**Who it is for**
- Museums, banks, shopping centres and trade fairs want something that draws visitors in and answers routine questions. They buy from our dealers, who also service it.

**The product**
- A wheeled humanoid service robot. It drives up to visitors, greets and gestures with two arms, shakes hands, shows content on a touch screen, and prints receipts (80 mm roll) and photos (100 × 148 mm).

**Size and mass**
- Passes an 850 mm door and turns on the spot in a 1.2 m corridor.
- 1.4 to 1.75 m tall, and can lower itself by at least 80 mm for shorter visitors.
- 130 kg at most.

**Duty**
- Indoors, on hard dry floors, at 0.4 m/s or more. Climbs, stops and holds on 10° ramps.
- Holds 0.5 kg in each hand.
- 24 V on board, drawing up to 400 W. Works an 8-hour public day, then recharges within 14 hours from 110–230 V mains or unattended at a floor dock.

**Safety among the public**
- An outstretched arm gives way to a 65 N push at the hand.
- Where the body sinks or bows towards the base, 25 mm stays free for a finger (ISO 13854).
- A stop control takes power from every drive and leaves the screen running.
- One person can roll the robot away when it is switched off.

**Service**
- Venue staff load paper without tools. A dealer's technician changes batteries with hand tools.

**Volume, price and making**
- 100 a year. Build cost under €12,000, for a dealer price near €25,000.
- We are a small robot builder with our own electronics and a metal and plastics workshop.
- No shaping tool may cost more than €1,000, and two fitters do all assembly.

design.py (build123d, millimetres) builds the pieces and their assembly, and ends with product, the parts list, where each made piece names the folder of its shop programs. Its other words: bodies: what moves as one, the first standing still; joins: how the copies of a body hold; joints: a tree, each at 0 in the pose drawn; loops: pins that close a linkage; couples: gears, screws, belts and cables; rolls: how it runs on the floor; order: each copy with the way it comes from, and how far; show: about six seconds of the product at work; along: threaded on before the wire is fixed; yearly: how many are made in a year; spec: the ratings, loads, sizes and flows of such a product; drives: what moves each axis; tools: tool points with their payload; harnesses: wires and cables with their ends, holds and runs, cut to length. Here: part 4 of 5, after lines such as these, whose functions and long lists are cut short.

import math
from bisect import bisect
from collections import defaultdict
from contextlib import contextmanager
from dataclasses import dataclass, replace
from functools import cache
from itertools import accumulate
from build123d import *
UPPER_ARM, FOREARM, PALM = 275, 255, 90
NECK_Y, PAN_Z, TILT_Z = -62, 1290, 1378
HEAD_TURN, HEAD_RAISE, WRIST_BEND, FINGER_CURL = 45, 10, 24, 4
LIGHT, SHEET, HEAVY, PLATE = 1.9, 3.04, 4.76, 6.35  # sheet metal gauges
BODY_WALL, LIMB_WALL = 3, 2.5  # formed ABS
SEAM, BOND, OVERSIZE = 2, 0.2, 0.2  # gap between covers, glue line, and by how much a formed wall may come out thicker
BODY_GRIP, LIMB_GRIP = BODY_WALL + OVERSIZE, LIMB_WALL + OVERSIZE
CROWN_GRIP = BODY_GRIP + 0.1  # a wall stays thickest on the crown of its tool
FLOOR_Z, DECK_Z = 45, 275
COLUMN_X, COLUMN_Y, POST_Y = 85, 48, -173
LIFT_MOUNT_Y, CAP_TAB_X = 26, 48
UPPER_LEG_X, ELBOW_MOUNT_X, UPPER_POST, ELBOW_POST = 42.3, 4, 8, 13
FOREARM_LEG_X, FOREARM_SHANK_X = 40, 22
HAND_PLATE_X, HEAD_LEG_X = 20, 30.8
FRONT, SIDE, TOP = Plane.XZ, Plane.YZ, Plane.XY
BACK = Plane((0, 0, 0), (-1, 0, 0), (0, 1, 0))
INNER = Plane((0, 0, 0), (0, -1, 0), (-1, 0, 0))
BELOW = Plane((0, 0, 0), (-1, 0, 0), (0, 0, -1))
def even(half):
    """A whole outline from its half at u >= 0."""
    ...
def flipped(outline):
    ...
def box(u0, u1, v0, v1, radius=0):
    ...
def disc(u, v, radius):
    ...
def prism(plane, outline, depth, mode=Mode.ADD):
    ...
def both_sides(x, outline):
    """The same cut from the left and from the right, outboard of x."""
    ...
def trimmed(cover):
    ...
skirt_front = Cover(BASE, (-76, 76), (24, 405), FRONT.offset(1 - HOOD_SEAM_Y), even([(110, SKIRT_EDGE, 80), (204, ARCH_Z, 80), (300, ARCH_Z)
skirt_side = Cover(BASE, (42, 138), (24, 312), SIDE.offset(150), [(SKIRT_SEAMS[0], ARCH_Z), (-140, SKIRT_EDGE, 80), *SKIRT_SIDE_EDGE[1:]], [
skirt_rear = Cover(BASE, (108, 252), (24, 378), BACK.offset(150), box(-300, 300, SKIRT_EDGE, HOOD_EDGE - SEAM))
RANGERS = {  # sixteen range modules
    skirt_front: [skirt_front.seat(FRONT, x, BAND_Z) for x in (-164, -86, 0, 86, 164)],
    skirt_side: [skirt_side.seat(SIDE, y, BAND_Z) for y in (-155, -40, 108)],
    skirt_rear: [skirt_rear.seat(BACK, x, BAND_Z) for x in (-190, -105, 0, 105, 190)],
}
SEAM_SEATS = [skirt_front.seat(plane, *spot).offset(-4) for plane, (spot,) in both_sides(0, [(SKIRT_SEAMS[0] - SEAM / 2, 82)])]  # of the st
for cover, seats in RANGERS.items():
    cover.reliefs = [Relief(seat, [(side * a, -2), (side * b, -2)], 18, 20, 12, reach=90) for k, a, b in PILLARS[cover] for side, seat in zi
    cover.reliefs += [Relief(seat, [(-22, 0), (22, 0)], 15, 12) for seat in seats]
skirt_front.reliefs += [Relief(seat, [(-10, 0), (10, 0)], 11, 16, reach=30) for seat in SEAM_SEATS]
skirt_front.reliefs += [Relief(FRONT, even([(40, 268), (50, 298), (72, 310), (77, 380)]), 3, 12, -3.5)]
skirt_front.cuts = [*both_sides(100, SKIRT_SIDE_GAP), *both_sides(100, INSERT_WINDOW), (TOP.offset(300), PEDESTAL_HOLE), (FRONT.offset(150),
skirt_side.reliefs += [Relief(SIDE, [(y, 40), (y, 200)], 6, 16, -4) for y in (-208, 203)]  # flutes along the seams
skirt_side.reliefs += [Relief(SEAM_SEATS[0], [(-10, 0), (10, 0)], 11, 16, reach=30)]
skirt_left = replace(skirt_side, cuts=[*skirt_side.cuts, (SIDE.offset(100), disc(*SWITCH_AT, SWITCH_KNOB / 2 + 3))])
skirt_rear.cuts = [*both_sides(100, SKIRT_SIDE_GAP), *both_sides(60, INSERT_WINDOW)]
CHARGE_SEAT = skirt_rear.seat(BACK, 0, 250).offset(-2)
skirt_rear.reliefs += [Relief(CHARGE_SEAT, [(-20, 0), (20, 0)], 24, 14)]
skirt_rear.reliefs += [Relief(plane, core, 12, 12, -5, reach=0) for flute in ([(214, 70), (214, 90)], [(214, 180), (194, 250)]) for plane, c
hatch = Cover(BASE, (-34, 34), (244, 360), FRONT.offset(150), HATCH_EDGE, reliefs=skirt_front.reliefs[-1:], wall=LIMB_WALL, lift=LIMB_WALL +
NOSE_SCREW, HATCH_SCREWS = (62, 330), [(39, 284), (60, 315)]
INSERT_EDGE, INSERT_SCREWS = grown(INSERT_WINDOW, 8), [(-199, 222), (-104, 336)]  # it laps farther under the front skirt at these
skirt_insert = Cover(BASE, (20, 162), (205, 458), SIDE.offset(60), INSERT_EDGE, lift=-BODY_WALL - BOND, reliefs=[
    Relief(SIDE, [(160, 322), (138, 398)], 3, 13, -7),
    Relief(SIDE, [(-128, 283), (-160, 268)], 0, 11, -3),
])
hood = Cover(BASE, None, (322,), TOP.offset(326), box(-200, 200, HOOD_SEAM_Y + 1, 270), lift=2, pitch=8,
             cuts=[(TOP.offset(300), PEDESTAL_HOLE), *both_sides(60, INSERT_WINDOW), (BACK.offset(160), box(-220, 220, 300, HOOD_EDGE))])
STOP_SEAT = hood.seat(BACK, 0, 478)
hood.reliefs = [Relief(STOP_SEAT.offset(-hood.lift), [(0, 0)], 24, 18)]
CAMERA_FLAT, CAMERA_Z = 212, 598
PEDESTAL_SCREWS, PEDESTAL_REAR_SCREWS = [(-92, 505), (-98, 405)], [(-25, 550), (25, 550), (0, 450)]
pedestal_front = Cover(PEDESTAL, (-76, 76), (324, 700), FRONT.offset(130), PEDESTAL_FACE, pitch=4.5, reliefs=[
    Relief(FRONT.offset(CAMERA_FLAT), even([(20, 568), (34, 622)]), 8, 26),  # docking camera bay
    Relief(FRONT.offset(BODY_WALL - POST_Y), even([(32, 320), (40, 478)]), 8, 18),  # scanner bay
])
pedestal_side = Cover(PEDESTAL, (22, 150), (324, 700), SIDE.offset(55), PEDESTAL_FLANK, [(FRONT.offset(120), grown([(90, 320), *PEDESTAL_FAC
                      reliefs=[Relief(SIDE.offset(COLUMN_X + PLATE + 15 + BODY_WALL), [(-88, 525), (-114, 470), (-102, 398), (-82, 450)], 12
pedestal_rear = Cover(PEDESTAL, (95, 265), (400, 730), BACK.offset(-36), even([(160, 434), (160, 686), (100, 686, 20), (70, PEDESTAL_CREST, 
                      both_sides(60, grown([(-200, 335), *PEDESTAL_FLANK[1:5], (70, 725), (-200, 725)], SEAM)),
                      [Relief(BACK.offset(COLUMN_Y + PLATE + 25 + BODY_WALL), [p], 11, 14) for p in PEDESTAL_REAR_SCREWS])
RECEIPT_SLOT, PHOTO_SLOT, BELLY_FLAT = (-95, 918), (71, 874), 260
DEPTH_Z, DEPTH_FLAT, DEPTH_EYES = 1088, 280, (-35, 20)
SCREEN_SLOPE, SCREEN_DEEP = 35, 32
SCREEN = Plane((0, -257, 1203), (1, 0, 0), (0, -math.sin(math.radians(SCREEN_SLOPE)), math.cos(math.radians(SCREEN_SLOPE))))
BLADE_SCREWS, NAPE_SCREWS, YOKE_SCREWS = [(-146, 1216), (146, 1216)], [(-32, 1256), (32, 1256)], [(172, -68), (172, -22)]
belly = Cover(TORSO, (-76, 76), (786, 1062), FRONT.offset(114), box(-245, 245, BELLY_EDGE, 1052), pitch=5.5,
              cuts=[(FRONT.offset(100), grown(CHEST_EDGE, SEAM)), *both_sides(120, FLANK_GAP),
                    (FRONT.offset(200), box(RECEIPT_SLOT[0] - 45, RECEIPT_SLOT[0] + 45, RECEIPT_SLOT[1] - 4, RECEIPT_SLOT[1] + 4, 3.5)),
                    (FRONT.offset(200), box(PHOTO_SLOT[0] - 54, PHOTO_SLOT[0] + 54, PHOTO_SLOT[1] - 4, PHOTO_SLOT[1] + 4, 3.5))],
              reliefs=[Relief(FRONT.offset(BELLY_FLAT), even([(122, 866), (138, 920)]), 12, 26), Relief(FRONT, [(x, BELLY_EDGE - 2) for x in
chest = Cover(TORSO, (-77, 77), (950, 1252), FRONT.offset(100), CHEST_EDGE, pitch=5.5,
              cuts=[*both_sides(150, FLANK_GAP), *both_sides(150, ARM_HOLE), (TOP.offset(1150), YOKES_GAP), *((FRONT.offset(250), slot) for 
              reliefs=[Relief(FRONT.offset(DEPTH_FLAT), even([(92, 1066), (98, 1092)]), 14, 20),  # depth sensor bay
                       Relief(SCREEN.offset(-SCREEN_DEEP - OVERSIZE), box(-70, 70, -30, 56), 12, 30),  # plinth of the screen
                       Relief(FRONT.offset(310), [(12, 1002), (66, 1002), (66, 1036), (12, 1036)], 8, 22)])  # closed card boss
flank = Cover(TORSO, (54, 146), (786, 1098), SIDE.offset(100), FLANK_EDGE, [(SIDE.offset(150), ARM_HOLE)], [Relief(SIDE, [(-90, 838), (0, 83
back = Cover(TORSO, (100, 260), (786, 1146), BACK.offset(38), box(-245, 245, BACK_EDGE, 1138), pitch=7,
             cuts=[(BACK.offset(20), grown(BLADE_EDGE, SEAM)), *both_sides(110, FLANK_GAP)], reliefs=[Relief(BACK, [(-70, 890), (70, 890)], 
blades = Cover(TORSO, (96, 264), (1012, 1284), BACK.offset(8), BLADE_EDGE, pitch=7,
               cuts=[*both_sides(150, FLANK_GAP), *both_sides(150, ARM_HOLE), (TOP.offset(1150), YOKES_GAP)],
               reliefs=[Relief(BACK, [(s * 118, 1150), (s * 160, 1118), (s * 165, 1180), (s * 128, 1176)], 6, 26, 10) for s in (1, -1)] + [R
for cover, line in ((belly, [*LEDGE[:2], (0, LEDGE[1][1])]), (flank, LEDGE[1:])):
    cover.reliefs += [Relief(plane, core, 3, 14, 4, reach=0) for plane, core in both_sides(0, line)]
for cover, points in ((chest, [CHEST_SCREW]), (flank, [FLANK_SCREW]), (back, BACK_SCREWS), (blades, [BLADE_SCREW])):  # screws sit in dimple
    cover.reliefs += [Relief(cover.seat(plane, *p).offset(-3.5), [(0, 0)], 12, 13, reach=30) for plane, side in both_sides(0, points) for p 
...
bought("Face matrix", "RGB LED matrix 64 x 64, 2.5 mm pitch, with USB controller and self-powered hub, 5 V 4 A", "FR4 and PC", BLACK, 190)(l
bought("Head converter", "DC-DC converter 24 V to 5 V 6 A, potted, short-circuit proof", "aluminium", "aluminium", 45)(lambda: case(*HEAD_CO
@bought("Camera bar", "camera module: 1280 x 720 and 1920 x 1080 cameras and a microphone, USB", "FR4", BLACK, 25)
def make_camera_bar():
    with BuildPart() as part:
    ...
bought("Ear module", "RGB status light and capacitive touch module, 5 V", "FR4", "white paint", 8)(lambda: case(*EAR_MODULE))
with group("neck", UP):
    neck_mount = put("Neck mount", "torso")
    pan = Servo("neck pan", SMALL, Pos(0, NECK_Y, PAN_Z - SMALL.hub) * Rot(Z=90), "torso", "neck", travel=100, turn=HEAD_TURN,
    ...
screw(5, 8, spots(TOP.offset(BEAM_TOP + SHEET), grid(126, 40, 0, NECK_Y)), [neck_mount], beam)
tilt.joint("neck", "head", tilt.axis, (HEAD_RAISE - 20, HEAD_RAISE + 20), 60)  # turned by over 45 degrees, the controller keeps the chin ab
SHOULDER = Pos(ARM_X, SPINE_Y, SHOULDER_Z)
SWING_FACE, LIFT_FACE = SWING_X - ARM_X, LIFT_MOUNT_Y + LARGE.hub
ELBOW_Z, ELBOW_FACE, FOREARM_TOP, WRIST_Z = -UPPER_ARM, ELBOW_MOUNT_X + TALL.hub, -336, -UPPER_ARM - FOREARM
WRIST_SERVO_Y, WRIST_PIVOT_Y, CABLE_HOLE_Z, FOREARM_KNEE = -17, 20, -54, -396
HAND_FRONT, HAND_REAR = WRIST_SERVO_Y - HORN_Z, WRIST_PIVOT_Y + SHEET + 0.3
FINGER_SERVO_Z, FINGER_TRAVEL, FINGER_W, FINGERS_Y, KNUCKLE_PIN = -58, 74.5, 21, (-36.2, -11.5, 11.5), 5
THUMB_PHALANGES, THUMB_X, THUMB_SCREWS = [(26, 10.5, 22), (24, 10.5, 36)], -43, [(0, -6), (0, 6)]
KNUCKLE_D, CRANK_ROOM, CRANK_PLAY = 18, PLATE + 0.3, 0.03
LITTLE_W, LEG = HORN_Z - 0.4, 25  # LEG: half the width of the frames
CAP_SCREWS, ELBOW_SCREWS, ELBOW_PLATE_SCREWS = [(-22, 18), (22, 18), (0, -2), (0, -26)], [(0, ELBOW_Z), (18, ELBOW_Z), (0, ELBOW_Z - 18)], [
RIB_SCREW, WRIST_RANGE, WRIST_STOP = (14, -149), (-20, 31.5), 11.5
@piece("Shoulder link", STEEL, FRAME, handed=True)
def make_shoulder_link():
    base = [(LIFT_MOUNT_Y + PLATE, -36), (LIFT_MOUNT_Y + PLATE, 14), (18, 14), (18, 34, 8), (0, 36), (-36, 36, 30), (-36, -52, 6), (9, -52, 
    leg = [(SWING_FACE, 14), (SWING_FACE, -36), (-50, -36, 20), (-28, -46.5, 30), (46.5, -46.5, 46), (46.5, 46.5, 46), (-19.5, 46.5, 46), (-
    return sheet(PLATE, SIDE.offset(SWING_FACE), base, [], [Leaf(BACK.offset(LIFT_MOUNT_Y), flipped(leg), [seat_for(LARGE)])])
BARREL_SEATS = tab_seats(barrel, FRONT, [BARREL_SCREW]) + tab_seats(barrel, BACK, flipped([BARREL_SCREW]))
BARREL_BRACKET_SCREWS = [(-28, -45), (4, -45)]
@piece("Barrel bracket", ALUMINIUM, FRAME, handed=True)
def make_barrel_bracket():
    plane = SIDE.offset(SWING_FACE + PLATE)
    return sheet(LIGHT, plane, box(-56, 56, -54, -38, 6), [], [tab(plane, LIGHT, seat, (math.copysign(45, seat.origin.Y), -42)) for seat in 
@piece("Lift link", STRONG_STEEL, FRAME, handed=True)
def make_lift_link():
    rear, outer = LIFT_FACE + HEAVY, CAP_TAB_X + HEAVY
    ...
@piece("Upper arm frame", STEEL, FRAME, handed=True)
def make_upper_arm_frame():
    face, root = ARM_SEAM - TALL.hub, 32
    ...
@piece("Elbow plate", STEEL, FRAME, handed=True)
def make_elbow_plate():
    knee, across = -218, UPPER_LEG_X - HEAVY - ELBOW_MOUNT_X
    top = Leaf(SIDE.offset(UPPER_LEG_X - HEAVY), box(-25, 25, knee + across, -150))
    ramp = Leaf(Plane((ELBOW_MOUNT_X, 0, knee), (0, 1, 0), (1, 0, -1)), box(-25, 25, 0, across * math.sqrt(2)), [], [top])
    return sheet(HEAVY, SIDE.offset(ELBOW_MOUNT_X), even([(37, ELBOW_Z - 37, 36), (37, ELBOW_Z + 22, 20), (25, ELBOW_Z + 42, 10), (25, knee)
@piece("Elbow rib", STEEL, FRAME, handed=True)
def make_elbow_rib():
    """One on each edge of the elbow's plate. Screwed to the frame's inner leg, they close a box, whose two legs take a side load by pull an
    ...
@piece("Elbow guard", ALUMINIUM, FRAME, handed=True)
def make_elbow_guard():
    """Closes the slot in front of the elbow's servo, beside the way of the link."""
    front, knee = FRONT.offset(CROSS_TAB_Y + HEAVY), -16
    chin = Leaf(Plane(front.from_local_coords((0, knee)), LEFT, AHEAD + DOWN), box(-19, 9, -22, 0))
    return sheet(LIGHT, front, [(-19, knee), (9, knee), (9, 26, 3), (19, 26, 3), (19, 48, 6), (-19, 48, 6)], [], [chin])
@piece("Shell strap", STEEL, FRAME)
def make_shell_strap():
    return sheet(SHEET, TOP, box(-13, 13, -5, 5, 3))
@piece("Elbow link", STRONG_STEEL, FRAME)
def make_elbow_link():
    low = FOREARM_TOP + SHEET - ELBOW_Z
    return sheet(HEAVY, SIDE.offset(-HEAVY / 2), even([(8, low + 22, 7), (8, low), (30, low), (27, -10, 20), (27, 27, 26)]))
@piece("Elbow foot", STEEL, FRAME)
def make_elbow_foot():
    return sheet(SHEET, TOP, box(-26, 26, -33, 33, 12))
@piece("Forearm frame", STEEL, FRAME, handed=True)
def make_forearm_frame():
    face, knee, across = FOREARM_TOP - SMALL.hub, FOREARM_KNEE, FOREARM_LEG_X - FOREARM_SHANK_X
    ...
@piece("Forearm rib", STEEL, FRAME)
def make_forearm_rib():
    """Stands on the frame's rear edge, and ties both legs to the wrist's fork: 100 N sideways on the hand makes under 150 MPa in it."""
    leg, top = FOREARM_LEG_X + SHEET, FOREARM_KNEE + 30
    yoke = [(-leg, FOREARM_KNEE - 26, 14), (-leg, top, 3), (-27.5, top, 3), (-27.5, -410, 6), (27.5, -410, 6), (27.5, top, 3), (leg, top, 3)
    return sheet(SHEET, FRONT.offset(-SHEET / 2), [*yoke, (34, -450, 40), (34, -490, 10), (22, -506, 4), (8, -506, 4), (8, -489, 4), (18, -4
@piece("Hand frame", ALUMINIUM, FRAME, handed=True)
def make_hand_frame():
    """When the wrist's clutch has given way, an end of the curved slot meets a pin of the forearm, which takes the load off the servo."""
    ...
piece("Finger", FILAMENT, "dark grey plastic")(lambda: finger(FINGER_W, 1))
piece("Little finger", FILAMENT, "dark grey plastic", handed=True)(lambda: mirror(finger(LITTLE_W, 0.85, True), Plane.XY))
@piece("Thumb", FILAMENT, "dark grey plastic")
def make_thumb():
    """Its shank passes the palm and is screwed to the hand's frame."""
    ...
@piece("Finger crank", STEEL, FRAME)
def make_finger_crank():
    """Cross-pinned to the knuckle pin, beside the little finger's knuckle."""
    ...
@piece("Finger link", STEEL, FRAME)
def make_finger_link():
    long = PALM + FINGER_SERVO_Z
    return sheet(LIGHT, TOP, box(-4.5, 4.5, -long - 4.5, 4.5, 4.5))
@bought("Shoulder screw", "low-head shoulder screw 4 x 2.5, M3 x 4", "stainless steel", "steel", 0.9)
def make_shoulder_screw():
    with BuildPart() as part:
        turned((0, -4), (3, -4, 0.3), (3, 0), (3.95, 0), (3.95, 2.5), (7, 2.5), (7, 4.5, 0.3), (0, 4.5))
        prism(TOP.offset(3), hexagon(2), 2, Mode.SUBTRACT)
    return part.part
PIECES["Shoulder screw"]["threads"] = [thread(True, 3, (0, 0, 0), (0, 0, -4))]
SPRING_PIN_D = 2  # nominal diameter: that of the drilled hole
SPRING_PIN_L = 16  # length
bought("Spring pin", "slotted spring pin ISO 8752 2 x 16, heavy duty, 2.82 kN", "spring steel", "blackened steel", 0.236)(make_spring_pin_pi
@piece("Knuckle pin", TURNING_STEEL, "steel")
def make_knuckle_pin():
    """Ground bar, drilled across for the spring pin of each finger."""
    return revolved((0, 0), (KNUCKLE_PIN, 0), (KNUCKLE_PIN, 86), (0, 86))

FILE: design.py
TIE_MOUNT = (12.5, 12.5, 3.4)


@bought("Tie mount", "self-adhesive cable tie mount 12.5 x 12.5", "PA6", WHITE, 0.4)
def make_tie_mount():
    wide, long, high = TIE_MOUNT
    with BuildPart() as part:
        prism(TOP, box(-wide / 2, wide / 2, -long / 2, long / 2, 1), 1)
        prism(TOP, box(-2, 2, -4, 4), high)
        prism(SIDE.offset(-3), box(-2, 2, 1, high - 0.9), 6, Mode.SUBTRACT)
    return part.part


def pivot(place, through, into):
    hole(into, place, 3, 7, True)
    if through:
        hole(through, place * Pos(0, 0, 3), 4, 3)
    put("Shoulder screw", into.body, place, axis_of(place), 10)


class Arm:
    """Builds an arm on the bench, from the hand upward, and hangs it on its shoulder."""

    def __init__(self, side):
        self.side, which, out = side, hand(side), LEFT * side
        shoulder, yoke, upper, elbow, forearm, palm = (name + which for name in ("shoulder", "arm root", "upper arm", "elbow", "forearm", "hand"))
        fingers, horn, link = (name + which for name in ("fingers", "finger horn", "finger link"))
        at, at_hand, swing = self.at, self.at_hand, SERVOS["shoulder swing" + which]
        self.shoulder_link = put("Shoulder link" + which, shoulder, at(), out)
        swing.carry(self.shoulder_link, PLATE)
        self.tie_mount = glue("Tie mount", self.shoulder_link, at(Plane((SWING_FACE + PLATE, -29, 0), UP, LEFT).location), out)
        self.barrel_bracket = put("Barrel bracket" + which, shoulder, at(), DOWN)
        screw(3, 6, [at(p) for p in spots(SIDE.offset(SWING_FACE + PLATE + LIGHT), BARREL_BRACKET_SCREWS)], [self.barrel_bracket], self.shoulder_link)
        lift = Servo("shoulder lift" + which, STOUT, at(BACK.offset(LIFT_MOUNT_Y).location * Rot(Z=90)), shoulder, yoke, turn=90 * side, keys=(-out, DOWN * 2 - out))
        lift.mount(self.shoulder_link)
        with group("arm" + which, BEHIND, 100):
            self.forearm_frame = put("Forearm frame" + which, forearm, at())
            rib = put("Forearm rib", forearm, at(Pos(0, WRIST_PIVOT_Y + 1.5 * SHEET, 0)) * Rot(Z=90 - 90 * side), BEHIND)
            JOINS.append((rib, self.forearm_frame, "weld"))  # TIG fillets
            roll = Servo("forearm twist" + which, SMALL, at(Pos(0, 0, FOREARM_TOP - SMALL.hub) * Rot(Z=-90)), forearm, elbow, [DOWN * 11.5, AHEAD * 90], turn=45,
                         keys=(AHEAD + out, BEHIND - out), hub_keys=(AHEAD - out, BEHIND - out))
            roll.mount(self.forearm_frame)
            with group("elbow bracket" + which, UP):
                foot = put("Elbow foot", elbow, at(Pos(0, 0, FOREARM_TOP)))
                self.elbow_link = put("Elbow link", elbow, at(Pos(ELBOW_FACE + HEAVY / 2, 0, ELBOW_Z)), UP)
            JOINS.append((self.elbow_link, foot, "weld"))  # TIG fillets
            roll.carry(foot, SHEET)
            self.board = mount_board("Hand board", HAND_BOARD[1], at(INNER.offset(-FOREARM_SHANK_X).location * Pos(-3, -468)), self.forearm_frame)
            self.wrist_servo, wrist_horn = mini_servo(at(FRONT.offset(-WRIST_SERVO_Y).location * Pos(0, WRIST_Z)), self.forearm_frame, palm, -side * WRIST_BEND)
            with group("hand" + which, -axis_of(at_hand())):
                self.hand_frame = put("Hand frame" + which, palm, at_hand())
                knuckle = Pos(0, 0, -PALM) * FRONT.location * Rot(Z=-FINGER_CURL)
                crank = Vector(CRANK, 0, 0).rotate(Axis.Y, FINGER_CURL - FINGER_TRAVEL / 2)
                digits = [put("Finger", fingers, at_hand(Pos(0, y, 0) * knuckle) * (FLIP if side < 0 else HOME), -axis_of(at_hand())) for y in FINGERS_Y]
                digits += [put("Little finger" + which, fingers, at_hand(Pos(0, HAND_REAR + LIGHT + HORN_Z - LITTLE_W / 2, 0) * knuckle), -axis_of(at_hand()))]
                lever = put("Finger crank", fingers, at_hand(Pos(0, HAND_REAR + LIGHT + HORN_Z - PLATE / 2, 0) * knuckle) * (FLIP if side < 0 else HOME), BEHIND, 15)
                shaft = put("Knuckle pin", fingers, at_hand(Pos(0, -42, -PALM) * BACK.location), AHEAD, 90)
                hole(self.hand_frame, shaft.place * FLIP, KNUCKLE_PIN + 0.1, 80)
                for digit in (*digits, lever):
                    cross_pin = put("Spring pin", fingers, digit.place * Pos(0, 0, CRANK_ROOM / 2 * (digit is digits[-1])) * Rot(Y=90) * Pos(0, 0, SPRING_PIN_L / 2), digit.way(1, 0, 0), 20)
                    JOINS.append((cross_pin, shaft, "press"))
                    for pinned in (digit, shaft):
                        hole(pinned, cross_pin.place * Pos(0, 0, 4), SPRING_PIN_D, SPRING_PIN_L + 8)
                    hole(digit, digit.place * Pos(0, 0, 12), KNUCKLE_PIN + (CRANK_PLAY if digit is lever else 0.2), 24)
                self.finger_servo, finger_horn = mini_servo(at_hand(BACK.offset(HAND_REAR + LIGHT).location * Pos(0, FINGER_SERVO_Z)), self.hand_frame, horn, side * (FINGER_CURL - FINGER_TRAVEL / 2))
                horn_face = Pos(crank) * BACK.offset(HAND_REAR + LIGHT + HORN_Z).location
                rod = put("Finger link", link, at_hand(horn_face * Pos(0, FINGER_SERVO_Z, 0.3)), BEHIND, 10)
                pivot(at_hand(horn_face * Pos(0, FINGER_SERVO_Z)), rod, finger_horn)
                pivot(at_hand(horn_face * Pos(0, -PALM)), rod, lever)
            screw(3, 6, spots(wrist_horn.place * Pos(0, 0, HORN_Z + LIGHT), [(-CRANK, 0), (CRANK, 0)]), [self.hand_frame], wrist_horn)
            for below, through in ((0, self.hand_frame), (WRIST_STOP, None)):
                pivot(at(BACK.offset(WRIST_PIVOT_Y + SHEET).location * Pos(0, WRIST_Z - below)), through, self.forearm_frame)
            with group("elbow drive" + which, -out):
                self.elbow_plate = put("Elbow plate" + which, upper, at())
                ribs = {way: put("Elbow rib" + hand(side * way), upper, at() * Rot(Z=90 - 90 * way), AHEAD * way) for way in (1, -1)}
                JOINS.extend((rib, self.elbow_plate, "weld") for rib in ribs.values())  # TIG fillets
                self.rear_rib = ribs[-1]
                bend = Servo("elbow bend" + which, TALL, at(SIDE.offset(ELBOW_MOUNT_X).location * Pos(0, ELBOW_Z) * Rot(Z=90)), upper, elbow, keys=(UP + AHEAD, UP + BEHIND), hub_keys=(AHEAD, BEHIND))
                bend.mount(self.elbow_plate)
            bend.carry(self.elbow_link, HEAVY)
            with group("upper arm frame" + which, UP, 160):
                self.upper_frame = put("Upper arm frame" + which, upper, at())
                twist = Servo("upper arm twist" + which, TALL, at(Pos(0, 0, ARM_SEAM - TALL.hub) * Rot(Z=180)), upper, yoke, keys=(AHEAD + out, BEHIND - out), hub_keys=(out, -out))
                twist.mount(self.upper_frame)
                self.lift_link = put("Lift link" + which, yoke, at(), UP)
                twist.carry(self.lift_link, HEAVY)
                bush(self.lift_link, at(BACK.offset(LIFT_FACE + HEAVY).location * Pos(0, CABLE_HOLE_Z)), 12, HEAVY)
            screw(5, 10, spots(at(SIDE.offset(UPPER_LEG_X + HEAVY).location), ELBOW_PLATE_SCREWS), [self.upper_frame], self.elbow_plate)
            for way, rib in ribs.items():
                screw(5, 10, [at(INNER.offset(UPPER_LEG_X + HEAVY).location * Pos(way * RIB_SCREW[0], RIB_SCREW[1]))], [self.upper_frame], rib, grip=HEAVY)
            self.dress()
        lift.carry(self.lift_link, HEAVY)

        swing.joint("torso", shoulder, RIGHT, (-40, 120))
        lift.joint(shoulder, yoke, AHEAD * side, (0, 83))
        twist.joint(yoke, upper, UP * side, (-86.5, 86.5))
        bend.joint(upper, elbow, RIGHT, (0, 80))
        roll.joint(elbow, forearm, UP * side, (-86, 86))
        hinge("wrist" + which, forearm, palm, wrist_horn.at(0, 0, 8), BEHIND * side, [angle - WRIST_BEND for angle in WRIST_RANGE])
        curl = (-FINGER_CURL, FINGER_TRAVEL - FINGER_CURL)
        hinge("grip" + which, palm, horn, finger_horn.at(0, 0, 8), BEHIND * side, curl)
        hinge("knuckles" + which, palm, fingers, shaft.at(0, 0, 42), BEHIND * side, curl)
        hinge(link, horn, link, rod.at(0, 0, 1), AHEAD * side, curl)
        LOOPS.append({"between": [link, fingers], "at": rod.at(0, -PALM - FINGER_SERVO_Z, 1), "axis": BEHIND})
        drive("wrist" + which, self.wrist_servo, wrist_horn, 1, 2, 90)
        drive("grip" + which, self.finger_servo, finger_horn, 1, 2, 90)
        TOOLS.append({"on": self.hand_frame, "at": at_hand(Pos(-30, 0, -80)).position, "payload_kg": 0.5})

    def dress(self):
        """Fits the shells of hand, forearm and upper arm."""
        side = self.side
        out, turn = LEFT * side, Rot(Z=90 - 90 * side)

        def arm_posts(frame, plane, points, length, at=self.at):
            return standoffs(3, length, [at(p) for p in spots(plane, points)], frame)

        def fit_arm(name, way, posts, place=self.at()):
            return fit(name, place, way, posts, 3, LIMB_GRIP, 70)

        palm_out, root = self.hand_frame.way(side, 0, 0), SIDE.offset(HAND_PLATE_X).location * Pos(*THUMB_ROOT)
        fit_arm("Palm cover" + hand(-side), -palm_out, arm_posts(self.hand_frame, INNER.offset(-HAND_PLATE_X), flipped(PALM_SCREWS), 50, self.at_hand), self.at_hand())
        with group("thumb" + hand(side), -palm_out, 60):
            thumb = put("Thumb", self.hand_frame.body, self.at_hand(Plane((THUMB_X, *THUMB_ROOT), UP, BEHIND).location) * (FLIP if side < 0 else HOME))
            nuts = [insert(3, 6, self.at_hand(p), thumb) for p in spots(root, THUMB_SCREWS)]
        for nut in nuts:
            screw(3, 8, [nut.place * Pos(0, 0, LIGHT)], [self.hand_frame], nut)
        fit_arm("Hand cover", palm_out, arm_posts(self.hand_frame, SIDE.offset(HAND_PLATE_X + LIGHT), HAND_SCREWS, 10, self.at_hand), self.at_hand() * turn)

        shells = {way: fit_arm(f"Forearm {name} shell" + hand(side), out * way, [p for z, x, long in FOREARM_FLATS[way] for p in arm_posts(self.forearm_frame, plane.offset(x), [(0, z)], long)])
                  for name, way, plane in (("outer", 1, SIDE), ("inner", -1, INNER))}
        press_in("Shell strap", shells[1], self.at(STRAP_SEAT.offset(-LIMB_WALL - 0.1).location) * FLIP, "glue")
        strap = JOINS[-1][0]
        for way, place in zip((-1, 1), spots(STRAP_SEAT.offset(CROWN_GRIP - BODY_WALL), STRAP_SCREWS)):
            screw(3, 6, [self.at(place)], [shells[way]], strap)
        guard = put("Forearm guard" + hand(side), strap.body, self.at(), BEHIND, 25)
        for way, z in ((1, -366), (-1, -480)):
            lap_screw(self.at(forearm_guard.seat(BACK, -way * 14, z).location), forearm_guard, guard, shells[way], 0.15)

        elbow, front, rear = Pos(0, 0, ELBOW_Z), FRONT.offset(CROSS_TAB_Y + HEAVY).location, BACK.offset(CROSS_TAB_Y + HEAVY).location
        slot_guard = put("Elbow guard" + hand(side), self.upper_frame.body, self.at(elbow), AHEAD)
        screw(3, 6, spots(self.at(elbow * front * Pos(0, 0, LIGHT)), SLOT_SCREWS), [slot_guard], self.upper_frame)
        fit_arm("Elbow outer shell" + hand(side), out, arm_posts(self.upper_frame, SIDE.offset(UPPER_LEG_X + HEAVY), ELBOW_SCREWS, ELBOW_POST))
        fit_arm("Elbow inner shell" + hand(-side), -out, arm_posts(self.elbow_plate, INNER.offset(-ELBOW_MOUNT_X), ELBOW_INNER_SCREWS, 60))
        shells = {way: fit_arm("Upper arm shell" + hand(side * way), out * way, arm_posts(self.upper_frame, plane.offset(UPPER_LEG_X + HEAVY), UPPER_SCREWS, UPPER_POST)) for way, plane in ((1, SIDE), (-1, INNER))}
        fit_arm("Elbow cap", BEHIND, arm_posts(self.upper_frame, elbow * rear, ELBOW_CAP_SCREWS, CROSS_POST), self.at(elbow))
        plate = fit_arm("Biceps plate", AHEAD, arm_posts(self.upper_frame, front, [(0, DIMPLE_Z)], CROSS_POST))
        for way, shell in shells.items():
            lap_screw(self.at(sided(way, biceps.seat(SIDE, *BICEPS_SCREW).location)), biceps, plate, shell)

    def at(self, place=HOME):
        return sided(self.side, SHOULDER * place)

    def at_hand(self, place=HOME):
        return self.at(Pos(0, 0, WRIST_Z) * Rot(Y=WRIST_BEND) * place)


# ================================================================== covers and what they carry
COVERS = {
    "Skirt front": skirt_front, "Skirt rear": skirt_rear, "Scanner hatch": hatch, "Hood": hood, "Pedestal front": pedestal_front, "Pedestal rear": pedestal_rear,
    "Belly panel": belly, "Chest panel": chest, "Service cover": back, "Upper back": blades, "Spine panel": spine, "Nape guard": nape, "Collar": collar, "Visor": visor,
    "Shoulder barrel": barrel, "Shoulder cap": shoulder_cap, "Biceps plate": biceps, "Elbow cap": elbow_cap, "Hand cover": hand_cover,
}
HANDED_COVERS = {
    "Skirt side": skirt_side, "Skirt insert": skirt_insert, "Pedestal side": pedestal_side, "Flank panel": flank, "Shoulder yoke": yoke,
    "Helmet": helmet, "Light panel": light_panel, "Touch panel": touch_pad, "Upper arm shell": upper_outer, "Elbow outer shell": elbow_outer, "Elbow inner shell": elbow_inner,
    "Forearm outer shell": forearm_outer, "Forearm inner shell": forearm_inner, "Forearm guard": forearm_guard, "Palm cover": palm_cover,
}
ACCENTS = ("Chest panel", "Spine panel", "Nape guard", "Shoulder barrel", "Biceps plate", "Skirt insert", "Pedestal side", "Forearm guard")
SHEETS = {"Collar": ("ABS", BLACK), "Elbow cap": ("ABS", BLACK), "Visor": ("PETG", "#17171a plastic"), "Light panel": ("acrylic", WHITE), **{name: ("ABS", BLUE) for name in ACCENTS}}
for name, cover in (COVERS | HANDED_COVERS).items():
    piece(name, *SHEETS.get(name, ("ABS", WHITE)), name in HANDED_COVERS)(lambda cover=cover: trimmed(cover))
PIECES["Pedestal rear"]["inside"] = FRAME
plain_skirt_side = MAKERS["Skirt side left"]


def make_skirt_side_left():
    """It alone has the opening for the main switch."""
    with BuildPart() as part:
        add(plain_skirt_side())
        prism(*skirt_left.cuts[-1], 600, Mode.SUBTRACT)
    return part.part


MAKERS["Skirt side left"], MAKERS["Skirt side right"] = cache(make_skirt_side_left), cache(lambda: mirror(plain_skirt_side(), Plane.YZ))

SCREEN_SIZE, SCREEN_WINDOW, BEZEL_T, DISPLAY = (262, 194), (220, 138), 3, (254, 168, 16)  # 10.1 inch
PACKING = (100, 12, 2.5)  # squeezed by 0.4 between the monitor and each flange
DISPLAY_SCREWS, TERMINAL_PAD = (-60, 20), (80, -92, 40)
BEZEL_BOND = BOND + 0.015  # glue line over a slightly crowned seat
RANGER, RANGER_EYES = (62, 24), [(-17.5, 16), (0, 6), (17.5, 16)]  # place and diameter of the transducers and the infrared eye
SOCKET_PANEL_T, SOCKETS, SOCKET_SCREWS, HOOD_BRACKET_Z = 2, (-19, 19), [(-9.5, 12), (9.5, -12)], 428  # D-size chassis sockets
POST_SCREWS, TAIL_Y = grid(64, 116, 0, 414), 229


@piece("Pedestal post", ALUMINIUM, FRAME)
def make_pedestal_post():
    return sheet(SHEET, BACK.offset(POST_Y), even([(40, DECK_TOP), (40, 482, 6)]), [box(-18, 18, 320, 450, 12)], [Leaf(TOP.offset(DECK_TOP), box(-40, 40, POST_Y, POST_Y + 32))])


@piece("Nose bracket", ALUMINIUM, FRAME)
def make_nose_bracket():
    plane = TOP.offset(DECK_TOP)
    return sheet(SHEET, plane, box(-40, 40, -212, -184, 6), [], tabs(plane, SHEET, NOSE_SEATS, [(25, -200)]))


@piece("Tail bracket", ALUMINIUM, FRAME, handed=True)
def make_tail_bracket():
    plane = TOP.offset(DECK_TOP)
    return sheet(SHEET, plane, box(54, 108, TAIL_Y - 11, TAIL_Y + 11, 6), [], [tab(plane, SHEET, REAR_HIGH[0], (94, TAIL_Y + 2))])


@piece("Hood bracket", STEEL, FRAME)
def make_hood_bracket():
    plane, root = TOP.offset(HOOD_BRACKET_Z), COLUMN_Y + PLATE
    return sheet(HEAVY, plane, even([(28, root), (28, 100, 10), (85, 100, 10), (85, 150, 10), (50, 190, 10)]), [disc(0, 160, 22)],
                 [Leaf(BACK.offset(root), box(-28, 28, HOOD_BRACKET_Z - 40, HOOD_BRACKET_Z)), *tabs(plane, HEAVY, HOOD_SEATS, [(42, 170), (68, 125)])])


@piece("Range bezel", "ABS", BLACK)
def make_range_bezel():
    long, high = RANGER
    return sheet(2, TOP, box(-long / 2, long / 2, -high / 2, high / 2, high / 2), [disc(x, 0, d / 2 + 0.25) for x, d in RANGER_EYES])


@bought("Range module", "ultrasonic and infrared range module with indicator LED, RS-485, 5 V", "FR4 and aluminium", "grey paint", 18)
def make_range_module():
    with BuildPart() as part:
        prism(BELOW.offset(BODY_WALL), box(-28, 28, -10, 10, 9), 7)
        for x, d in RANGER_EYES:
            prism(TOP.offset(-BODY_WALL), disc(x, 0, d / 2), BODY_WALL + 1.5)
    return part.part


def slot_lip(wide):
    return sheet(8, TOP, box(-wide / 2 - 5, wide / 2 + 5, -9, 9, 2), [box(-wide / 2, wide / 2, -3, 3, 1)])


piece("Receipt lip", "acrylic", "#6fbe2c plastic")(lambda: slot_lip(88))
piece("Photo lip", "acrylic", "dark grey plastic")(lambda: slot_lip(106))


@piece("Socket panel", "ABS", BLUE)
def make_socket_panel():
    """Insulating, as it carries the mains inlet."""
    return sheet(SOCKET_PANEL_T, TOP, box(-42, 42, -21, 21, 16), [disc(x, 0, 12) for x in SOCKETS])


def make_socket():
    with BuildPart() as part:
        prism(TOP, box(-13, 13, -15.5, 15.5, 3), 2)
        prism(BELOW, disc(0, 0, 11.8), 26)
        prism(TOP.offset(-14), disc(0, 0, 9), 17, Mode.SUBTRACT)
    return part.part


@bought("Socket nut plate", "rear fixing plate for D-size sockets, with two brass M3 threads", "PA6", BLACK, 3)
def make_socket_nut_plate():
    return sheet(4, BELOW, box(-13, 13, -15.5, 15.5, 3), [disc(0, 0, 12)])


bought("Mains inlet", "D-size locking mains inlet 250 V 16 A", "PA6", BLACK, 18)(make_socket)
bought("Service socket", "D-size service socket, RS-485", "PA6", BLACK, 14)(make_socket)
STOP = "short latching emergency stop for a 22 mm hole, red 40 mm mushroom, two break contacts, 24 V 3 A"
bought("Stop button", STOP, "PA6", "red plastic", 30)(lambda: revolved((0, -16), (22, -16), (22, OVERSIZE), (29.5, OVERSIZE), (29.5, 11, 1), (22, 11), (22, 16), (40, 16, 1), (40, 30, 5), (0, 32)))
bought("Stop contacts", STOP, "PA6", BLACK, 30)(lambda: revolved((0, -16), (22, -16), (22, -BODY_WALL), (29, -BODY_WALL), (29, -10), (36, -10), (36, -47), (0, -47)))


@bought("Docking camera", "camera module 640 x 480, USB", "FR4", BLACK, 14)
def make_docking_camera():
    with BuildPart() as part:
        prism(BELOW.offset(BODY_WALL), box(-15, 15, -15, 15, 2), 8)
        prism(TOP.offset(-BODY_WALL), disc(0, 0, 6.5), BODY_WALL + 1)
    return part.part


@piece("Screen housing", ALUMINIUM, GREY)
def make_screen_housing():
    (u, v), wall = (s / 2 for s in SCREEN_SIZE), (-SCREEN_DEEP, -BEZEL_T)
    return sheet(LIGHT, TOP.offset(-SCREEN_DEEP), even([(u - 6, -v), (u - 6, 6 - v), (u, 6 - v), (u, v - 6), (u - 6, v - 6), (u - 6, v)]), [disc(*SCREEN_LEAD, 12)],
                 [*(Leaf(*side) for side in both_sides(u - LIGHT, box(6 - v, v - 6, *wall))), *(Leaf(end.offset(v - LIGHT), box(6 - u, u - 6, *wall)) for end in (FRONT, BACK))])


@piece("Screen bezel", "ABS", "#55524f plastic")
def make_screen_bezel():
    (u, v), (a, b) = ((s / 2 for s in size) for size in (SCREEN_SIZE, SCREEN_WINDOW))
    return sheet(BEZEL_T, TOP, box(-u, u, -v, v, 5), [box(-a, a, -b, b, 2), *(disc(x, 12 - v, 1.5) for x in (-60, -20, 20, 60))])  # holes of the microphone array


bought("Touch screen", "open-frame touch monitor 10.1 inch, 1280 x 800, with microphone array, USB-C", "glass and steel", "#c9cbd0 plastic", 750)(lambda: case(*DISPLAY, 1))


@piece("Screen packing", "rubber EPDM", "black rubber")
def make_screen_packing():
    long, wide, thick = PACKING
    return sheet(thick, TOP, box(-long / 2, long / 2, -wide / 2, wide / 2, 2))

@piece("Terminal pad", ALUMINIUM, GREY)
def make_terminal_pad():
    wide, v0, v1 = TERMINAL_PAD
    u0, u1, wall = SCREEN_SIZE[0] / 2, SCREEN_SIZE[0] / 2 + wide, (-26, -2)
    return sheet(LIGHT, TOP.offset(wall[0]), [(u0, v0), (u1, v0), (u1, v1 - 6), (u1 - 6, v1 - 6), (u1 - 6, v1), (u0 + 6, v1), (u0 + 6, v1 - 6), (u0, v1 - 6)], [],
                 [*(Leaf(SIDE.offset(u), box(v0, v1 - 6, *wall)) for u in (u0, u1 - LIGHT)), Leaf(FRONT.offset(-v1), box(u0 + 6, u1 - 6, *wall))])


def tab_posts(frame, seats, sides=(1, -1), size=4, origin=HOME, pose=HOME):
    posts = standoffs(size, POST, [pose * sided(side, origin * seat.location) for side in sides for seat in seats], frame)
    for each in posts:
        each.camber = CAMBER
    return posts


def fit_rangers(skirt, cover, side=1):
    modules = []
    for seat in RANGERS[cover]:
        place = sided(side, seat.location)
        modules.append(glue("Range module", skirt, place, -axis_of(place)))
        glue("Range bezel", skirt, place * Pos(0, 0, BEZEL_BOND), axis_of(place))
        for x, d in RANGER_EYES:
            hole(skirt, place * Pos(x, 0, 2), d + 0.5, BODY_WALL + 4)
    return modules


# ------------------------------------------------------------------ pedestal and base
post = put("Pedestal post", "base", HOME, AHEAD)
screw(5, 12, spots(TOP.offset(DECK_TOP + SHEET), [(-26, POST_Y + 22), (26, POST_Y + 22)]), [post], deck, grip=SHEET)
nose = put("Nose bracket", "base", HOME, UP)
screw(5, 12, spots(TOP.offset(DECK_TOP + SHEET), [(-10, -196), (10, -196)]), [nose], deck, grip=SHEET)
hood_bracket = put("Hood bracket", "base", HOME, BEHIND)
screw(5, 14, spots(BACK.offset(COLUMN_Y + PLATE + HEAVY), [(-16, HOOD_BRACKET_Z - 20), (16, HOOD_BRACKET_Z - 20)]), [hood_bracket], column, grip=HEAVY)
posts = [each for side, half in CARRIAGE.items() for each in standoffs(4, 30, [sided(side, p) for p in spots(SIDE.offset(CARRIAGE_X + HEAVY), GUARD_SCREWS)], half)]
waist_guard = fit("Waist guard", HOME, AHEAD, posts, wall=LIGHT, travel=210)
guard_back = put("Waist guard back", "carriage", HOME, BEHIND, 80)
screw(4, 8, [sided(side, p) for side in (1, -1) for p in spots(SIDE.offset(GUARD_X + 2 * LIGHT), GUARD_BACK_SCREWS)], [guard_back], waist_guard, grip=LIGHT)
for side in (1, -1):
    fit("Pedestal side" + hand(side), HOME, LEFT * side, standoffs(4, 15, [sided(side, p) for p in spots(SIDE.offset(COLUMN_X + PLATE), PEDESTAL_SCREWS)], column), travel=45)
fit("Pedestal rear", HOME, [BEHIND * 40, UP * 50, BEHIND * 220], standoffs(4, 25, spots(BACK.offset(COLUMN_Y + PLATE), PEDESTAL_REAR_SCREWS), column))
with group("pedestal front", AHEAD):
    pedestal_face = put("Pedestal front", "base")
    docking_camera = glue("Docking camera", pedestal_face, FRONT.offset(CAMERA_FLAT).location * Pos(0, CAMERA_Z), BEHIND)
    hole(pedestal_face, docking_camera.place * Pos(0, 0, 2), 14, BODY_WALL + 4)
screw(4, 10, spots(FRONT.offset(CROWN_GRIP - POST_Y), POST_SCREWS), [pedestal_face], post, grip=CROWN_GRIP)
SKIRTS, RANGE_MODULES, SKIRT_STRAPS = {}, {}, {}
for side in (1, -1):
    posts, name = tab_posts(floor, SIDE_LOW, [side]) + tab_posts(deck, SIDE_HIGH, [side]), "skirt" + hand(side)
    with group(name, LEFT * side, 50):
        SKIRTS[name] = put("Skirt side" + hand(side), "base")
        SKIRTS["insert" + hand(side)] = glue("Skirt insert" + hand(side), SKIRTS[name], HOME, RIGHT * side)
        RANGE_MODULES[name] = fit_rangers(SKIRTS[name], skirt_side, side)
        SKIRT_STRAPS[side] = glue("Shell strap", SKIRTS[name], sided(side, SEAM_SEATS[0].offset(-BODY_WALL - 0.1).location) * FLIP, RIGHT * side)
    screw_down(4, posts, [SKIRTS[name]], BODY_GRIP)
posts, nose_posts = tab_posts(floor, FRONT_LOW), tab_posts(nose, NOSE_SEATS)
with group("skirt front", AHEAD, 200):
    SKIRTS["skirt front"] = put("Skirt front", "base")
    RANGE_MODULES["skirt front"] = fit_rangers(SKIRTS["skirt front"], skirt_front)
screw_down(4, posts, [SKIRTS["skirt front"]], BODY_GRIP)
scanner_hatch = put("Scanner hatch", "base", HOME, AHEAD + UP)
screw_down(4, nose_posts, [scanner_hatch, SKIRTS["skirt front"]], BODY_GRIP + hatch.lift)
for side in (1, -1):
    for spot in HATCH_SCREWS:
        lap_screw(sided(side, hatch.seat(FRONT, *spot).location), hatch, scanner_hatch, SKIRTS["skirt front"])
    for name, place in zip(("skirt front", "skirt" + hand(side)), spots(SEAM_SEATS[0].offset(CROWN_GRIP - BODY_WALL), STRAP_SCREWS)):
        screw(3, 8, [sided(side, place)], [SKIRTS[name]], SKIRT_STRAPS[side])
    for spot in INSERT_SCREWS:
        lap_screw(sided(side, skirt_front.seat(SIDE, *spot).location), skirt_front, SKIRTS["skirt front"], SKIRTS["insert" + hand(side)])
posts = tab_posts(floor, REAR_LOW) + tab_posts(deck, REAR_SEAM)
for side in (1, -1):
    tail = put("Tail bracket" + hand(side), "base", HOME, UP)
    screw(4, 10, spots(TOP.offset(DECK_TOP + SHEET), [(side * x, TAIL_Y) for x in (64, 94)]), [tail], deck)
    posts += tab_posts(tail, REAR_HIGH, [side])
with group("skirt rear", BEHIND, 160):
    SKIRTS["skirt rear"] = rear_skirt = put("Skirt rear", "base")
    RANGE_MODULES["skirt rear"] = fit_rangers(rear_skirt, skirt_rear)
    socket_panel = glue("Socket panel", rear_skirt, CHARGE_SEAT.offset(BOND).location, CHARGE_SEAT.z_dir)
    inlet, service_socket = (put(name, "base", socket_panel.place * Pos(x, 0, SOCKET_PANEL_T), CHARGE_SEAT.z_dir) for name, x in zip(("Mains inlet", "Service socket"), SOCKETS))
    for socket in (inlet, service_socket):
        hole(rear_skirt, socket.place, 24, 8)
        nut_plate = put("Socket nut plate", "base", socket.place * Pos(0, 0, -SOCKET_PANEL_T - BOND - BODY_WALL), -CHARGE_SEAT.z_dir, 25)
        screw(3, 12, spots(socket.place * Pos(0, 0, 2), SOCKET_SCREWS), [socket, socket_panel, rear_skirt], nut_plate)
screw_down(4, posts, [rear_skirt], BODY_GRIP)
posts = tab_posts(hood_bracket, HOOD_SEATS)
with group("hood", [UP * 45 + BEHIND * 25, UP * 110 + BEHIND * 250]):
    hood_shell = put("Hood", "base")
    put("Stop button", "base", STOP_SEAT.location, STOP_SEAT.z_dir)
    stop_contacts = put("Stop contacts", "base", STOP_SEAT.location, -STOP_SEAT.z_dir)
    hole(hood_shell, STOP_SEAT.location * Pos(0, 0, 2), 22.5, BODY_WALL + 4)
screw_down(4, posts, [hood_shell], BODY_GRIP)

# ------------------------------------------------------------------ torso
for side in (1, -1):
    fit("Flank panel" + hand(side), HOME, LEFT * side, tab_posts(torso_floor, FLANK_LOW, [side]) + tab_posts(shelf, FLANK_HIGH, [side]), wall=CROWN_GRIP)
belly_panel = fit("Belly panel", HOME, AHEAD, tab_posts(torso_floor, BELLY_LOW) + tab_posts(shelf, BELLY_HIGH), travel=180)
for name, slot in (("Receipt lip", RECEIPT_SLOT), ("Photo lip", PHOTO_SLOT)):
    glue(name, belly_panel, FRONT.offset(BELLY_FLAT + BOND).location * Pos(*slot), AHEAD)
chest_panel = fit("Chest panel", HOME, AHEAD, tab_posts(shelf, CHEST_SEATS), travel=180)
for x in DEPTH_EYES:
    hole(chest_panel, FRONT.offset(DEPTH_FLAT + 2).location * Pos(x, DEPTH_Z), 14, BODY_WALL + 4)
screen_housing = put("Screen housing", "torso", SCREEN.location, SCREEN.z_dir)
screw(5, 10, spots(SCREEN.offset(LIGHT - SCREEN_DEEP), SCREEN_SCREWS), [screen_housing, chest_panel], screen_bracket)
hole(chest_panel, SCREEN.location * Pos(*SCREEN_LEAD, 2 - SCREEN_DEEP), 24, BODY_WALL + 4)
with group("monitor", SCREEN.z_dir, 40):
    display = put("Touch screen", "torso", SCREEN.offset(-BEZEL_T - DISPLAY[2]).location)
    edge = SIDE.offset(DISPLAY[0] / 2).location * Pos(sum(DISPLAY_SCREWS) / 2, -BEZEL_T - DISPLAY[2] / 2)
    packings = {side: glue("Screen packing", display, SCREEN.location * sided(side, edge), LEFT * side) for side in (1, -1)}
terminal_pad = put("Terminal pad", "torso", SCREEN.location, SCREEN.z_dir)
for side, through in ((1, [screen_housing, terminal_pad]), (-1, [screen_housing])):
    face = SIDE.offset(SCREEN_SIZE[0] / 2 + LIGHT * (side > 0))
    screw(3, 10, [SCREEN.location * sided(side, p) for p in spots(face, [(v, edge.position.Z) for v in DISPLAY_SCREWS])], [*through, packings[side]], display)
glue("Screen bezel", display, SCREEN.offset(-BEZEL_T).location, SCREEN.z_dir)
fit("Upper back", HOME, BEHIND, tab_posts(shelf, BLADE_SEATS) + standoffs(4, 80, spots(rack, BLADE_SCREWS), back_plate))
glue("Spine panel", fit("Service cover", HOME, BEHIND, tab_posts(tray, BACK_LOW + BACK_HIGH)), HOME, BEHIND)
fit("Collar", HOME, UP, standoffs(4, 100, spots(TOP.offset(BEAM_TOP), COLLAR_SCREWS), beam), wall=CROWN_GRIP, travel=200)
for side in (1, -1):
    fit("Shoulder yoke" + hand(side), HOME, UP, standoffs(4, 60, [sided(side, p) for p in spots(TOP.offset(BEAM_TOP), YOKE_SCREWS)], beam))
fit("Nape guard", HOME, BEHIND, standoffs(4, 80, spots(rack, NAPE_SCREWS), back_plate))

# ------------------------------------------------------------------ head
posts = standoffs(4, 20, spots(NECK_POSE * SIDE.offset(TILT_X + HEAVY).location, [(NECK_Y, 1312), (NECK_Y, 1334)]), neck_link)
screw_down(4, posts, [put("Neck cover", "neck", NECK_POSE * Pos(0, NECK_Y, NECK_TUBE[0]), UP, 140)], NECK_R - TILT_X - HEAVY - 20)
with group("face", tilt.axis, 130):
    head_frame = put("Head frame", "head", HEAD_POSE)
    matrix = put("Face matrix", "head", HEAD_POSE * FACE_MOUNT.location, axis_of(HEAD_POSE * FACE_MOUNT.location))
    screw(3, 8, spots(matrix.place * Pos(0, 0, -SHEET) * FLIP, grid(28, 48)), [head_frame], matrix)
    with group("cameras", head_frame.way(0, 0, 1)):
        camera_bracket = put("Camera bracket", "head", HEAD_POSE)
        camera_bar = put("Camera bar", "head", HEAD_POSE * Pos(0, *CAMERA_BAR_AT) * FRONT.location, head_frame.way(0, -1, 0))
        screw(3, 6, spots(camera_bar.place * Pos(0, 0, -LIGHT) * FLIP, [(-15, 0), (15, 0)]), [camera_bracket], camera_bar)
    screw(3, 8, spots(HEAD_POSE * Pos(0, CAMERA_BAR_AT[0] + 18, HEAD_WEB_Z + SHEET + LIGHT), [(-12, 0), (12, 0)]), [camera_bracket], head_frame, grip=LIGHT)
    head_converter = put("Head converter", "head", HEAD_POSE * Pos(0, NECK_Y, HEAD_WEB_Z + SHEET), head_frame.way(0, 0, 1))
    screw(3, 8, spots(head_converter.place * Pos(0, 0, -SHEET) * FLIP, [(-16, 0), (16, 0)]), [head_frame], head_converter)
tilt.carry(head_frame, SHEET)
helmets, EARS = {}, {}
for side in (1, -1):
    out = head_frame.way(side, 0, 0)
    posts = tab_posts(head_frame, HELMET_SEATS, [side], pose=HEAD_POSE)
    with group("helmet" + hand(side), out, 120):
        helmets[side] = put("Helmet" + hand(side), "head", HEAD_POSE)
        diffuser = glue("Light panel" + hand(side), helmets[side], HEAD_POSE, -out)
        glue("Touch panel" + hand(side), diffuser, HEAD_POSE, out)
        EARS[side] = glue("Ear module", diffuser, HEAD_POSE * sided(side, EAR_SEAT.offset(-LIMB_WALL).location) * FLIP, -out)
    screw_down(4, posts, [helmets[side]], LIMB_GRIP)
face_shield = put("Visor", "head", HEAD_POSE, axis_of(HEAD_POSE * VISOR_VIEW.location), 60)
for side, half in helmets.items():
    for seat, camber in ((visor.seat(TOP, 45, -102), 0.22), (visor.seat(FRONT, 40, 1351), 0.4)):
        lap_screw(HEAD_POSE * sided(side, seat.location), visor, face_shield, half, camber)

# ------------------------------------------------------------------ arms
ARMS = {side: Arm(side) for side in (1, -1)}
for side, arm in ARMS.items():
    out, turn = LEFT * side, Rot(Z=90 - 90 * side)
    cap = put("Shoulder cap", arm.lift_link.body, arm.at() * turn, out, 110)
    screw(3, 8, [arm.at(p) for p in spots(SIDE.offset(CAP_FLAT), CAP_SCREWS)], [cap], arm.lift_link)
    fit("Shoulder barrel", arm.at() * turn, UP, tab_posts(arm.barrel_bracket, BARREL_SEATS, [side], 3, SHOULDER), 3, LIMB_GRIP)


# ================================================================== wiring
# PACK    24 V 20 A   two batteries in series, each fused with 25 A at its pole, and the breaker; mains charger and dock feed it, switched on or off, each behind a fuse and an ideal diode
# BAT     24 V 20 A   PACK behind the main switch at "on"
# PUSH    24 V 2 A    PACK behind the main switch at "push": it opens both wheels' brakes while all else is dead, so that the robot can be rolled away
# DRIVE   24 V 20 A   BAT behind a precharge and two 40 A relays in series, each dropped by its own contact of the stop button; without it each servo's relay shorts its winding,
#                     so that a raised arm sinks slowly; a diode back to BAT and clamps take what the motors generate
# RUN     24 V 1 A    BAT through the stop button, and cut while the mains charger is live: it feeds the brakes' coils and enables the bridges of all four drive boards
# LEFT    24 V 10 A   from DRIVE: drive boards of the left wheel and of the lift, with its load cell
# RIGHT   24 V 10 A   from DRIVE: drive board of the right wheel
# WAIST   24 V 5 A    from DRIVE, by the trunk: the pitch actuator's drive board and the yaw servo
# UPPER   24 V 2 x 7.5 A   from DRIVE, by the trunk and the motion board: each arm 6.3 A, neck 2 A; the controller keeps an arm's sum under 6 A
# LOGIC   24 V 10 A   from BAT, by the trunk and the motion board: the converter alone, 8.7 A with computer and both printers at full power and the pack down to 22 V
# CONTROL 24 V 2 A    from BAT, by the trunk: the motion board, and the head's converter for face, cameras and ears at 5 V
# +12V    12 V 15 A   converter, motion board, a fused branch each: computer (screen, speakers, depth and docking cameras), receipt printer
# +5V     power board: sixteen range modules; hand boards: wrist and finger servos; servo and drive boards: Hall sensors
# Every drive has its board beside it; all of them share the twisted RS-485 pair A, B, which runs with the supply from board to board.
# It is terminated at both ends of the trunk, and its drivers are slow enough for the branches. XT plugs have minus on pin 1.
SOCKET_SIZES = {"USB-A": (12, 4.5, 12), "USB-C": (8.3, 2.4, 6.5), "JST PH 4": (9.8, 4.5, 4.5), "JST XH 4": (12.3, 5.7, 5), "JST XH 2": (7.3, 5.7, 5),
                "USB-B": (8.5, 7.8, 9), "XT30": (10.2, 5.2, 6), "XT90": (21, 10, 10)}
SOCKET_CORES = {"USB-B": (5.6, 3.2), "XT90": (15.5, 4.5)}  # the contacts that stand in a socket, as one block
COLOURS = {"GND": "black", "A": "white", "B": "green", "A2": "white", "B2": "green", "U": "yellow", "V": "green", "W": "blue", "H1": "white", "H2": "grey", "H3": "brown",
           "MINUS": "black", "COIL1": "yellow", "COIL2": "orange", "BRAKE": "violet", "RUN": "yellow", "PUSH": "violet", "RELEASE": "violet", "PACK": "orange", "LOAD": "blue", "WRIST": "orange", "FINGERS": "orange", "L": "brown", "N": "blue", "PE": "green-yellow"}
USB_D, PAIR_D = 3.6, 3
FREE_LENGTHS = {  # from each end or hold to the next
    "motor": [38], "battery lead left": [90, 105, 140, 90], "battery lead right": [90, 105, 80, 90], "battery": [60, 95, 200, 105, 220, 95, 60, 205, 125, 190, 175, 130, 135],
    "charger": [180, 150], "dock": [145, 70, 115, 75, 240, 105, 220, 150], "mains": [22, 125, 90, 120],
    "drives left": [145, 150], "drives right": [145, 185], "drive link": [90], "wheel left": [170, 50, 42, 80], "wheel right": [170, 50, 75, 40],
    "lift actuator": [140, 85, 80, 155, 60, 65, 65, 75], "pitch actuator": [80, 85, 65], "service": [65, 140], "stop button": [195, 500],
    "range modules, skirt left": [110, 195, 90, 165, 135], "range modules, skirt right": [150, 200, 90, 165, 135],
    "range modules, skirt rear": [105, 140, 100, 110, 120, 120, 110], "range modules, skirt front": [165, 135, 250, 120, 100, 100, 100, 100],
    "trunk": [50, 90, 100, 305, 90, 145, 205, 130, 100, 255, 230], "pitch drive": [95], "docking camera": [52, 90, 140, 85, 105, 110, 155, 325, 90, 145, 205, 135, 100, 165],
    "converter in": [155], "converter out": [145], "computer supply": [225], "motion link": [270], "bay": [165, 515, 255, 105, 125, 270, 120, 115],
    "depth camera": [255], "screen": [215, 170], "sound": [120, 165, 245], "neck": [185, 65], "neck tilt": [172],
    "head": [270, 160, 390, 160, 95], "face supply": [115], "cameras": [105], "ear": [120], "shoulder left": [200, 125], "shoulder right": [150, 125],
    "shoulder lift left": [120, 70], "upper arm": [125, 140], "elbow": [68, 105], "forearm": [110, 110], "hand left": [80], "wrist left": [35], "fingers left": [65, 65],
    "shoulder lift right": [125, 70], "hand right": [75], "wrist right": [37], "fingers right": [60, 65],
}


class Harness:
    def __init__(self, name, after, **ends):
        self.entry = {"name": name.capitalize(), "after": after, "ends": ends, "holds": {}, "runs": [], "wires": [], "cables": []}
        self.lengths = list(FREE_LENGTHS.get(name) or FREE_LENGTHS.get(name.rpartition(" ")[0]) or FREE_LENGTHS[name.partition(",")[0]])
        HARNESSES.append(self.entry)

    def run(self, *via, **more):
        """Ends by name, holds, and points that the fitter leads it through."""
        holds, way = self.entry["holds"], []
        for k, each in enumerate(via, 1):
            if isinstance(each, dict):
                name = next((name for name, hold in holds.items() if hold == each), f"t{len(holds) + 1}")
                holds[name], each = each, name
            way += [each, self.lengths.pop(0)] if isinstance(each, str) and k < len(via) else [each]
        self.entry["runs"].append({"via": way, **more})
        return self

    def wires(self, a, b, nets, gauge, amps, first=(1, 1)):
        """Wires from pin to pin, counted on from the first pin of each end."""
        for k, net in enumerate(nets.split()):
            self.entry["wires"].append([net, f"{a}.{first[0] + k}", f"{b}.{first[1] + k}", f"AWG{gauge} silicone {COLOURS.get(net, 'red')}", amps])
        return self

    def bus(self, gauge, amps, supply="+24V", pair=26):
        """Four wires twisted as a star quad, A opposite B."""
        for run in self.entry["runs"]:
            run["cover"] = "twisted"
        return self.wires("a", "b", supply + " GND", gauge, amps).wires("a", "b", "A B", pair, 0.05, (3, 3))

    def pair(self, a, b, first=3):
        cores = [[net, str(first + k), str(first + k), COLOURS[net], 0.05] for k, net in enumerate("AB")]
        self.entry["cables"].append({"kind": "2x0.34 PTFE twisted pair robot cable", "d": PAIR_D, "from": a, "to": b, "cores": cores})
        return self

    def feed(self, gauge, amps, supply="+24V", lines="RUN PUSH", line_amps=0.5, ends="ab"):
        """To a drive board."""
        return self.wires(*ends, supply + " GND", gauge, amps).pair(*ends).wires(*ends, lines, 22, line_amps, (5, 5))

    def xt30(self, a, b, net, amps, first=1):
        """From a plus pin and the ground after it to an XT30."""
        return self.wires(a, b, net, 18, amps, (first, 2)).wires(a, b, "GND", 18, amps, (first + 1, 1))

    def usb(self, a, b, amps=0.5):
        self.entry["cables"].append({"kind": "USB flex cable", "d": USB_D, "from": a, "to": b, "amps": amps})
        return self


def plug(board, reference, **more):
    return {"board": board, "ref": reference, **more}


def facing(copy, at, out, row):
    return copy.place * Plane(at, row, out).location


def end(copy, by, at, out, row=LEFT, **more):
    """An end on a bought unit, in the unit's own coordinates; a plug gets its socket."""
    place = Plane(facing(copy, at, out, row))
    if by in SOCKET_SIZES:
        pocket(copy, place.location, *(size + 0.4 for size in SOCKET_SIZES[by]), core=SOCKET_CORES.get(by))
    return {"on": copy, "by": by, "at": place.origin, "out": place.z_dir, "row": place.x_dir, **more}


def tie(copy, thickness, at, out, along, bundle=4, placed=lambda place: place, **more):
    """A cable tie through two slots of a sheet piece, with the bundle on its face."""
    place, wide = placed(Plane(at, Vector(along).cross(out), out).location), math.ceil(max(thickness, 3) - 0.1)
    for side in (1, -1):
        pocket(copy, place * Pos(side * (wide + 0.5), 0), wide, max(wide, 5), thickness + 0.5)
    return {"tie": copy, "at": (place * Pos(0, 0, bundle / 2 + 0.2)).position, "along": Plane(place).y_dir, **more}


def taped(copy, seat, along, wall=BODY_WALL):
    """Tape on the inside, behind a seat of the outer face."""
    return {"by": "tape", "on": copy, "at": seat.offset(-wall - 2).origin, "along": along - seat.z_dir * along.dot(seat.z_dir)}


def breakout(at, along):
    return {"at": at, "along": along}


def tube(servo):
    """From a servo's J2 through its middle, out of the hub."""
    return [servo.housing.at(*p) for p in ((0, 7, SERVO_BOARD_Z - 6), (0, 0, SERVO_BOARD_Z + 1), (0, 0, -20), (0, 0, servo.size.hub + 2))]


# ------------------------------------------------------------------ inside each servo
for name, servo in SERVOS.items():
    leads = Harness("motor, " + name, servo.board, a=end(servo.stator, "lead", (*LEAD_HOLE, STACK_END - END_TURNS[1]), DOWN, pitch=0.3), b=plug(servo.board, "J3", fitted_in_place=True))
    leads.run("a", servo.stator.at(*LEAD_HOLE, -52), servo.stator.at(21, -6, -59), "b").wires("a", "b", "U V W", 26, 2).wires("a", "b", "GND +5V H1 H2 H3", 28, 0.02, (4, 4))

# ------------------------------------------------------------------ base
on_deck = lambda x, y, along=BEHIND, bundle=5, **more: tie(deck, PLATE, (x, y, DECK_TOP), UP, along, bundle, **more)


def on_wall(side, out, y, z, along, bundle):
    """The tie on one wall; both walls have its slots."""
    return {s: tie(WALLS[s], HEAVY, (WALL_X + HEAVY * (out > 0), y, z), LEFT * out, along, bundle, lambda place: sided(s, place)) for s in (1, -1)}[side]


def through_wall(side, up):
    """From outside to inside."""
    return [(side * (WALL_X + x), WALL_BUSH[0] + y, WALL_BUSH[1] + up) for x, y in ((20, -8), (HEAVY / 2, 0), (-14, 0))]


def through_deck(side, across=0):
    return [(side * DECK_BUSH[0], DECK_BUSH[1] + across, z) for z in (DECK_Z - 8, DECK_TOP + 8)]


for side, (poles, fuse) in BATTERIES.items():
    lead = Harness("battery lead" + hand(side), fuse, **{name: end(pole, "ring M6", (0, 0, -RING), way, UP) for name, pole, way in zip(("minus", "plus"), poles, (AHEAD, BEHIND))},
                   **{name: end(fuse, "lead", way * FUSE_HOLDER[1] / 2 + UP * 6, way) for name, way in (("raw", BEHIND), ("fused", AHEAD))},
                   b=end(BATTERY_SOCKETS[side], "XT90", (0, BATTERY_SOCKET[1] / 2, BATTERY_SOCKET[2] / 2), BEHIND, after="@battery" + hand(side)))
    y = breakout((side * 110, -182, 245), LEFT * side)
    lead.run("plus", fuse.at(21, 42, 6), "raw").run("fused", fuse.at(0, -60, 4), y).run("minus", poles[0].at(0, -50, 0), y).run(y, "b", cover="sleeve")
    lead.wires("plus", "raw", "POLE", 10, 17).wires("fused", "b", "PLUS", 10, 17, (1, 2)).wires("minus", "b", "MINUS", 10, 17)

main = Harness("battery", power_board, b=plug(power_board, "J1"), c=plug(power_board, "J14"), **{name: end(main_switch, "ferrule", (x, 22, -26), BEHIND, pitch=11) for name, x in (("feed", -20), ("load", 10))},
               **{hand(side).strip(): end(socket, "solder", (0, -BATTERY_SOCKET[1] / 2, BATTERY_SOCKET[2] / 2), AHEAD, pitch=11) for side, socket in BATTERY_SOCKETS.items()})
under_deck = lambda x: tie(deck, PLATE, (x, DECK_BUSH[1], DECK_Z), DOWN, LEFT, 10)
branch, cross = on_wall(1, 1, -20, 246, AHEAD, 10), under_deck(40)
riser = breakout((DECK_BUSH[0], DECK_BUSH[1], DECK_TOP + 14), UP)
main.run("right", on_wall(-1, 1, -20, 246, BEHIND, 10), on_wall(-1, 1, 70, 246, BEHIND, 10), *through_wall(-1, 4), under_deck(-60), cross, cover="sleeve")
main.run(cross, (100, 136, 246), *through_wall(1, 5)[::-1], on_wall(1, 1, 70, 246, AHEAD, 7), branch, "left", cover="sleeve")

main.run(branch, (205, 22, 236), (244, 28, 150), "feed", cover="sleeve").run(cross, (90, 146, 252), *through_deck(1, 4), riser, cover="sleeve")
main.run("load", (238, 62, 150), (200, 125, 140), on_wall(1, 1, 146, 182, UP, 10), *through_wall(1, -5), *through_deck(1, -4), riser)
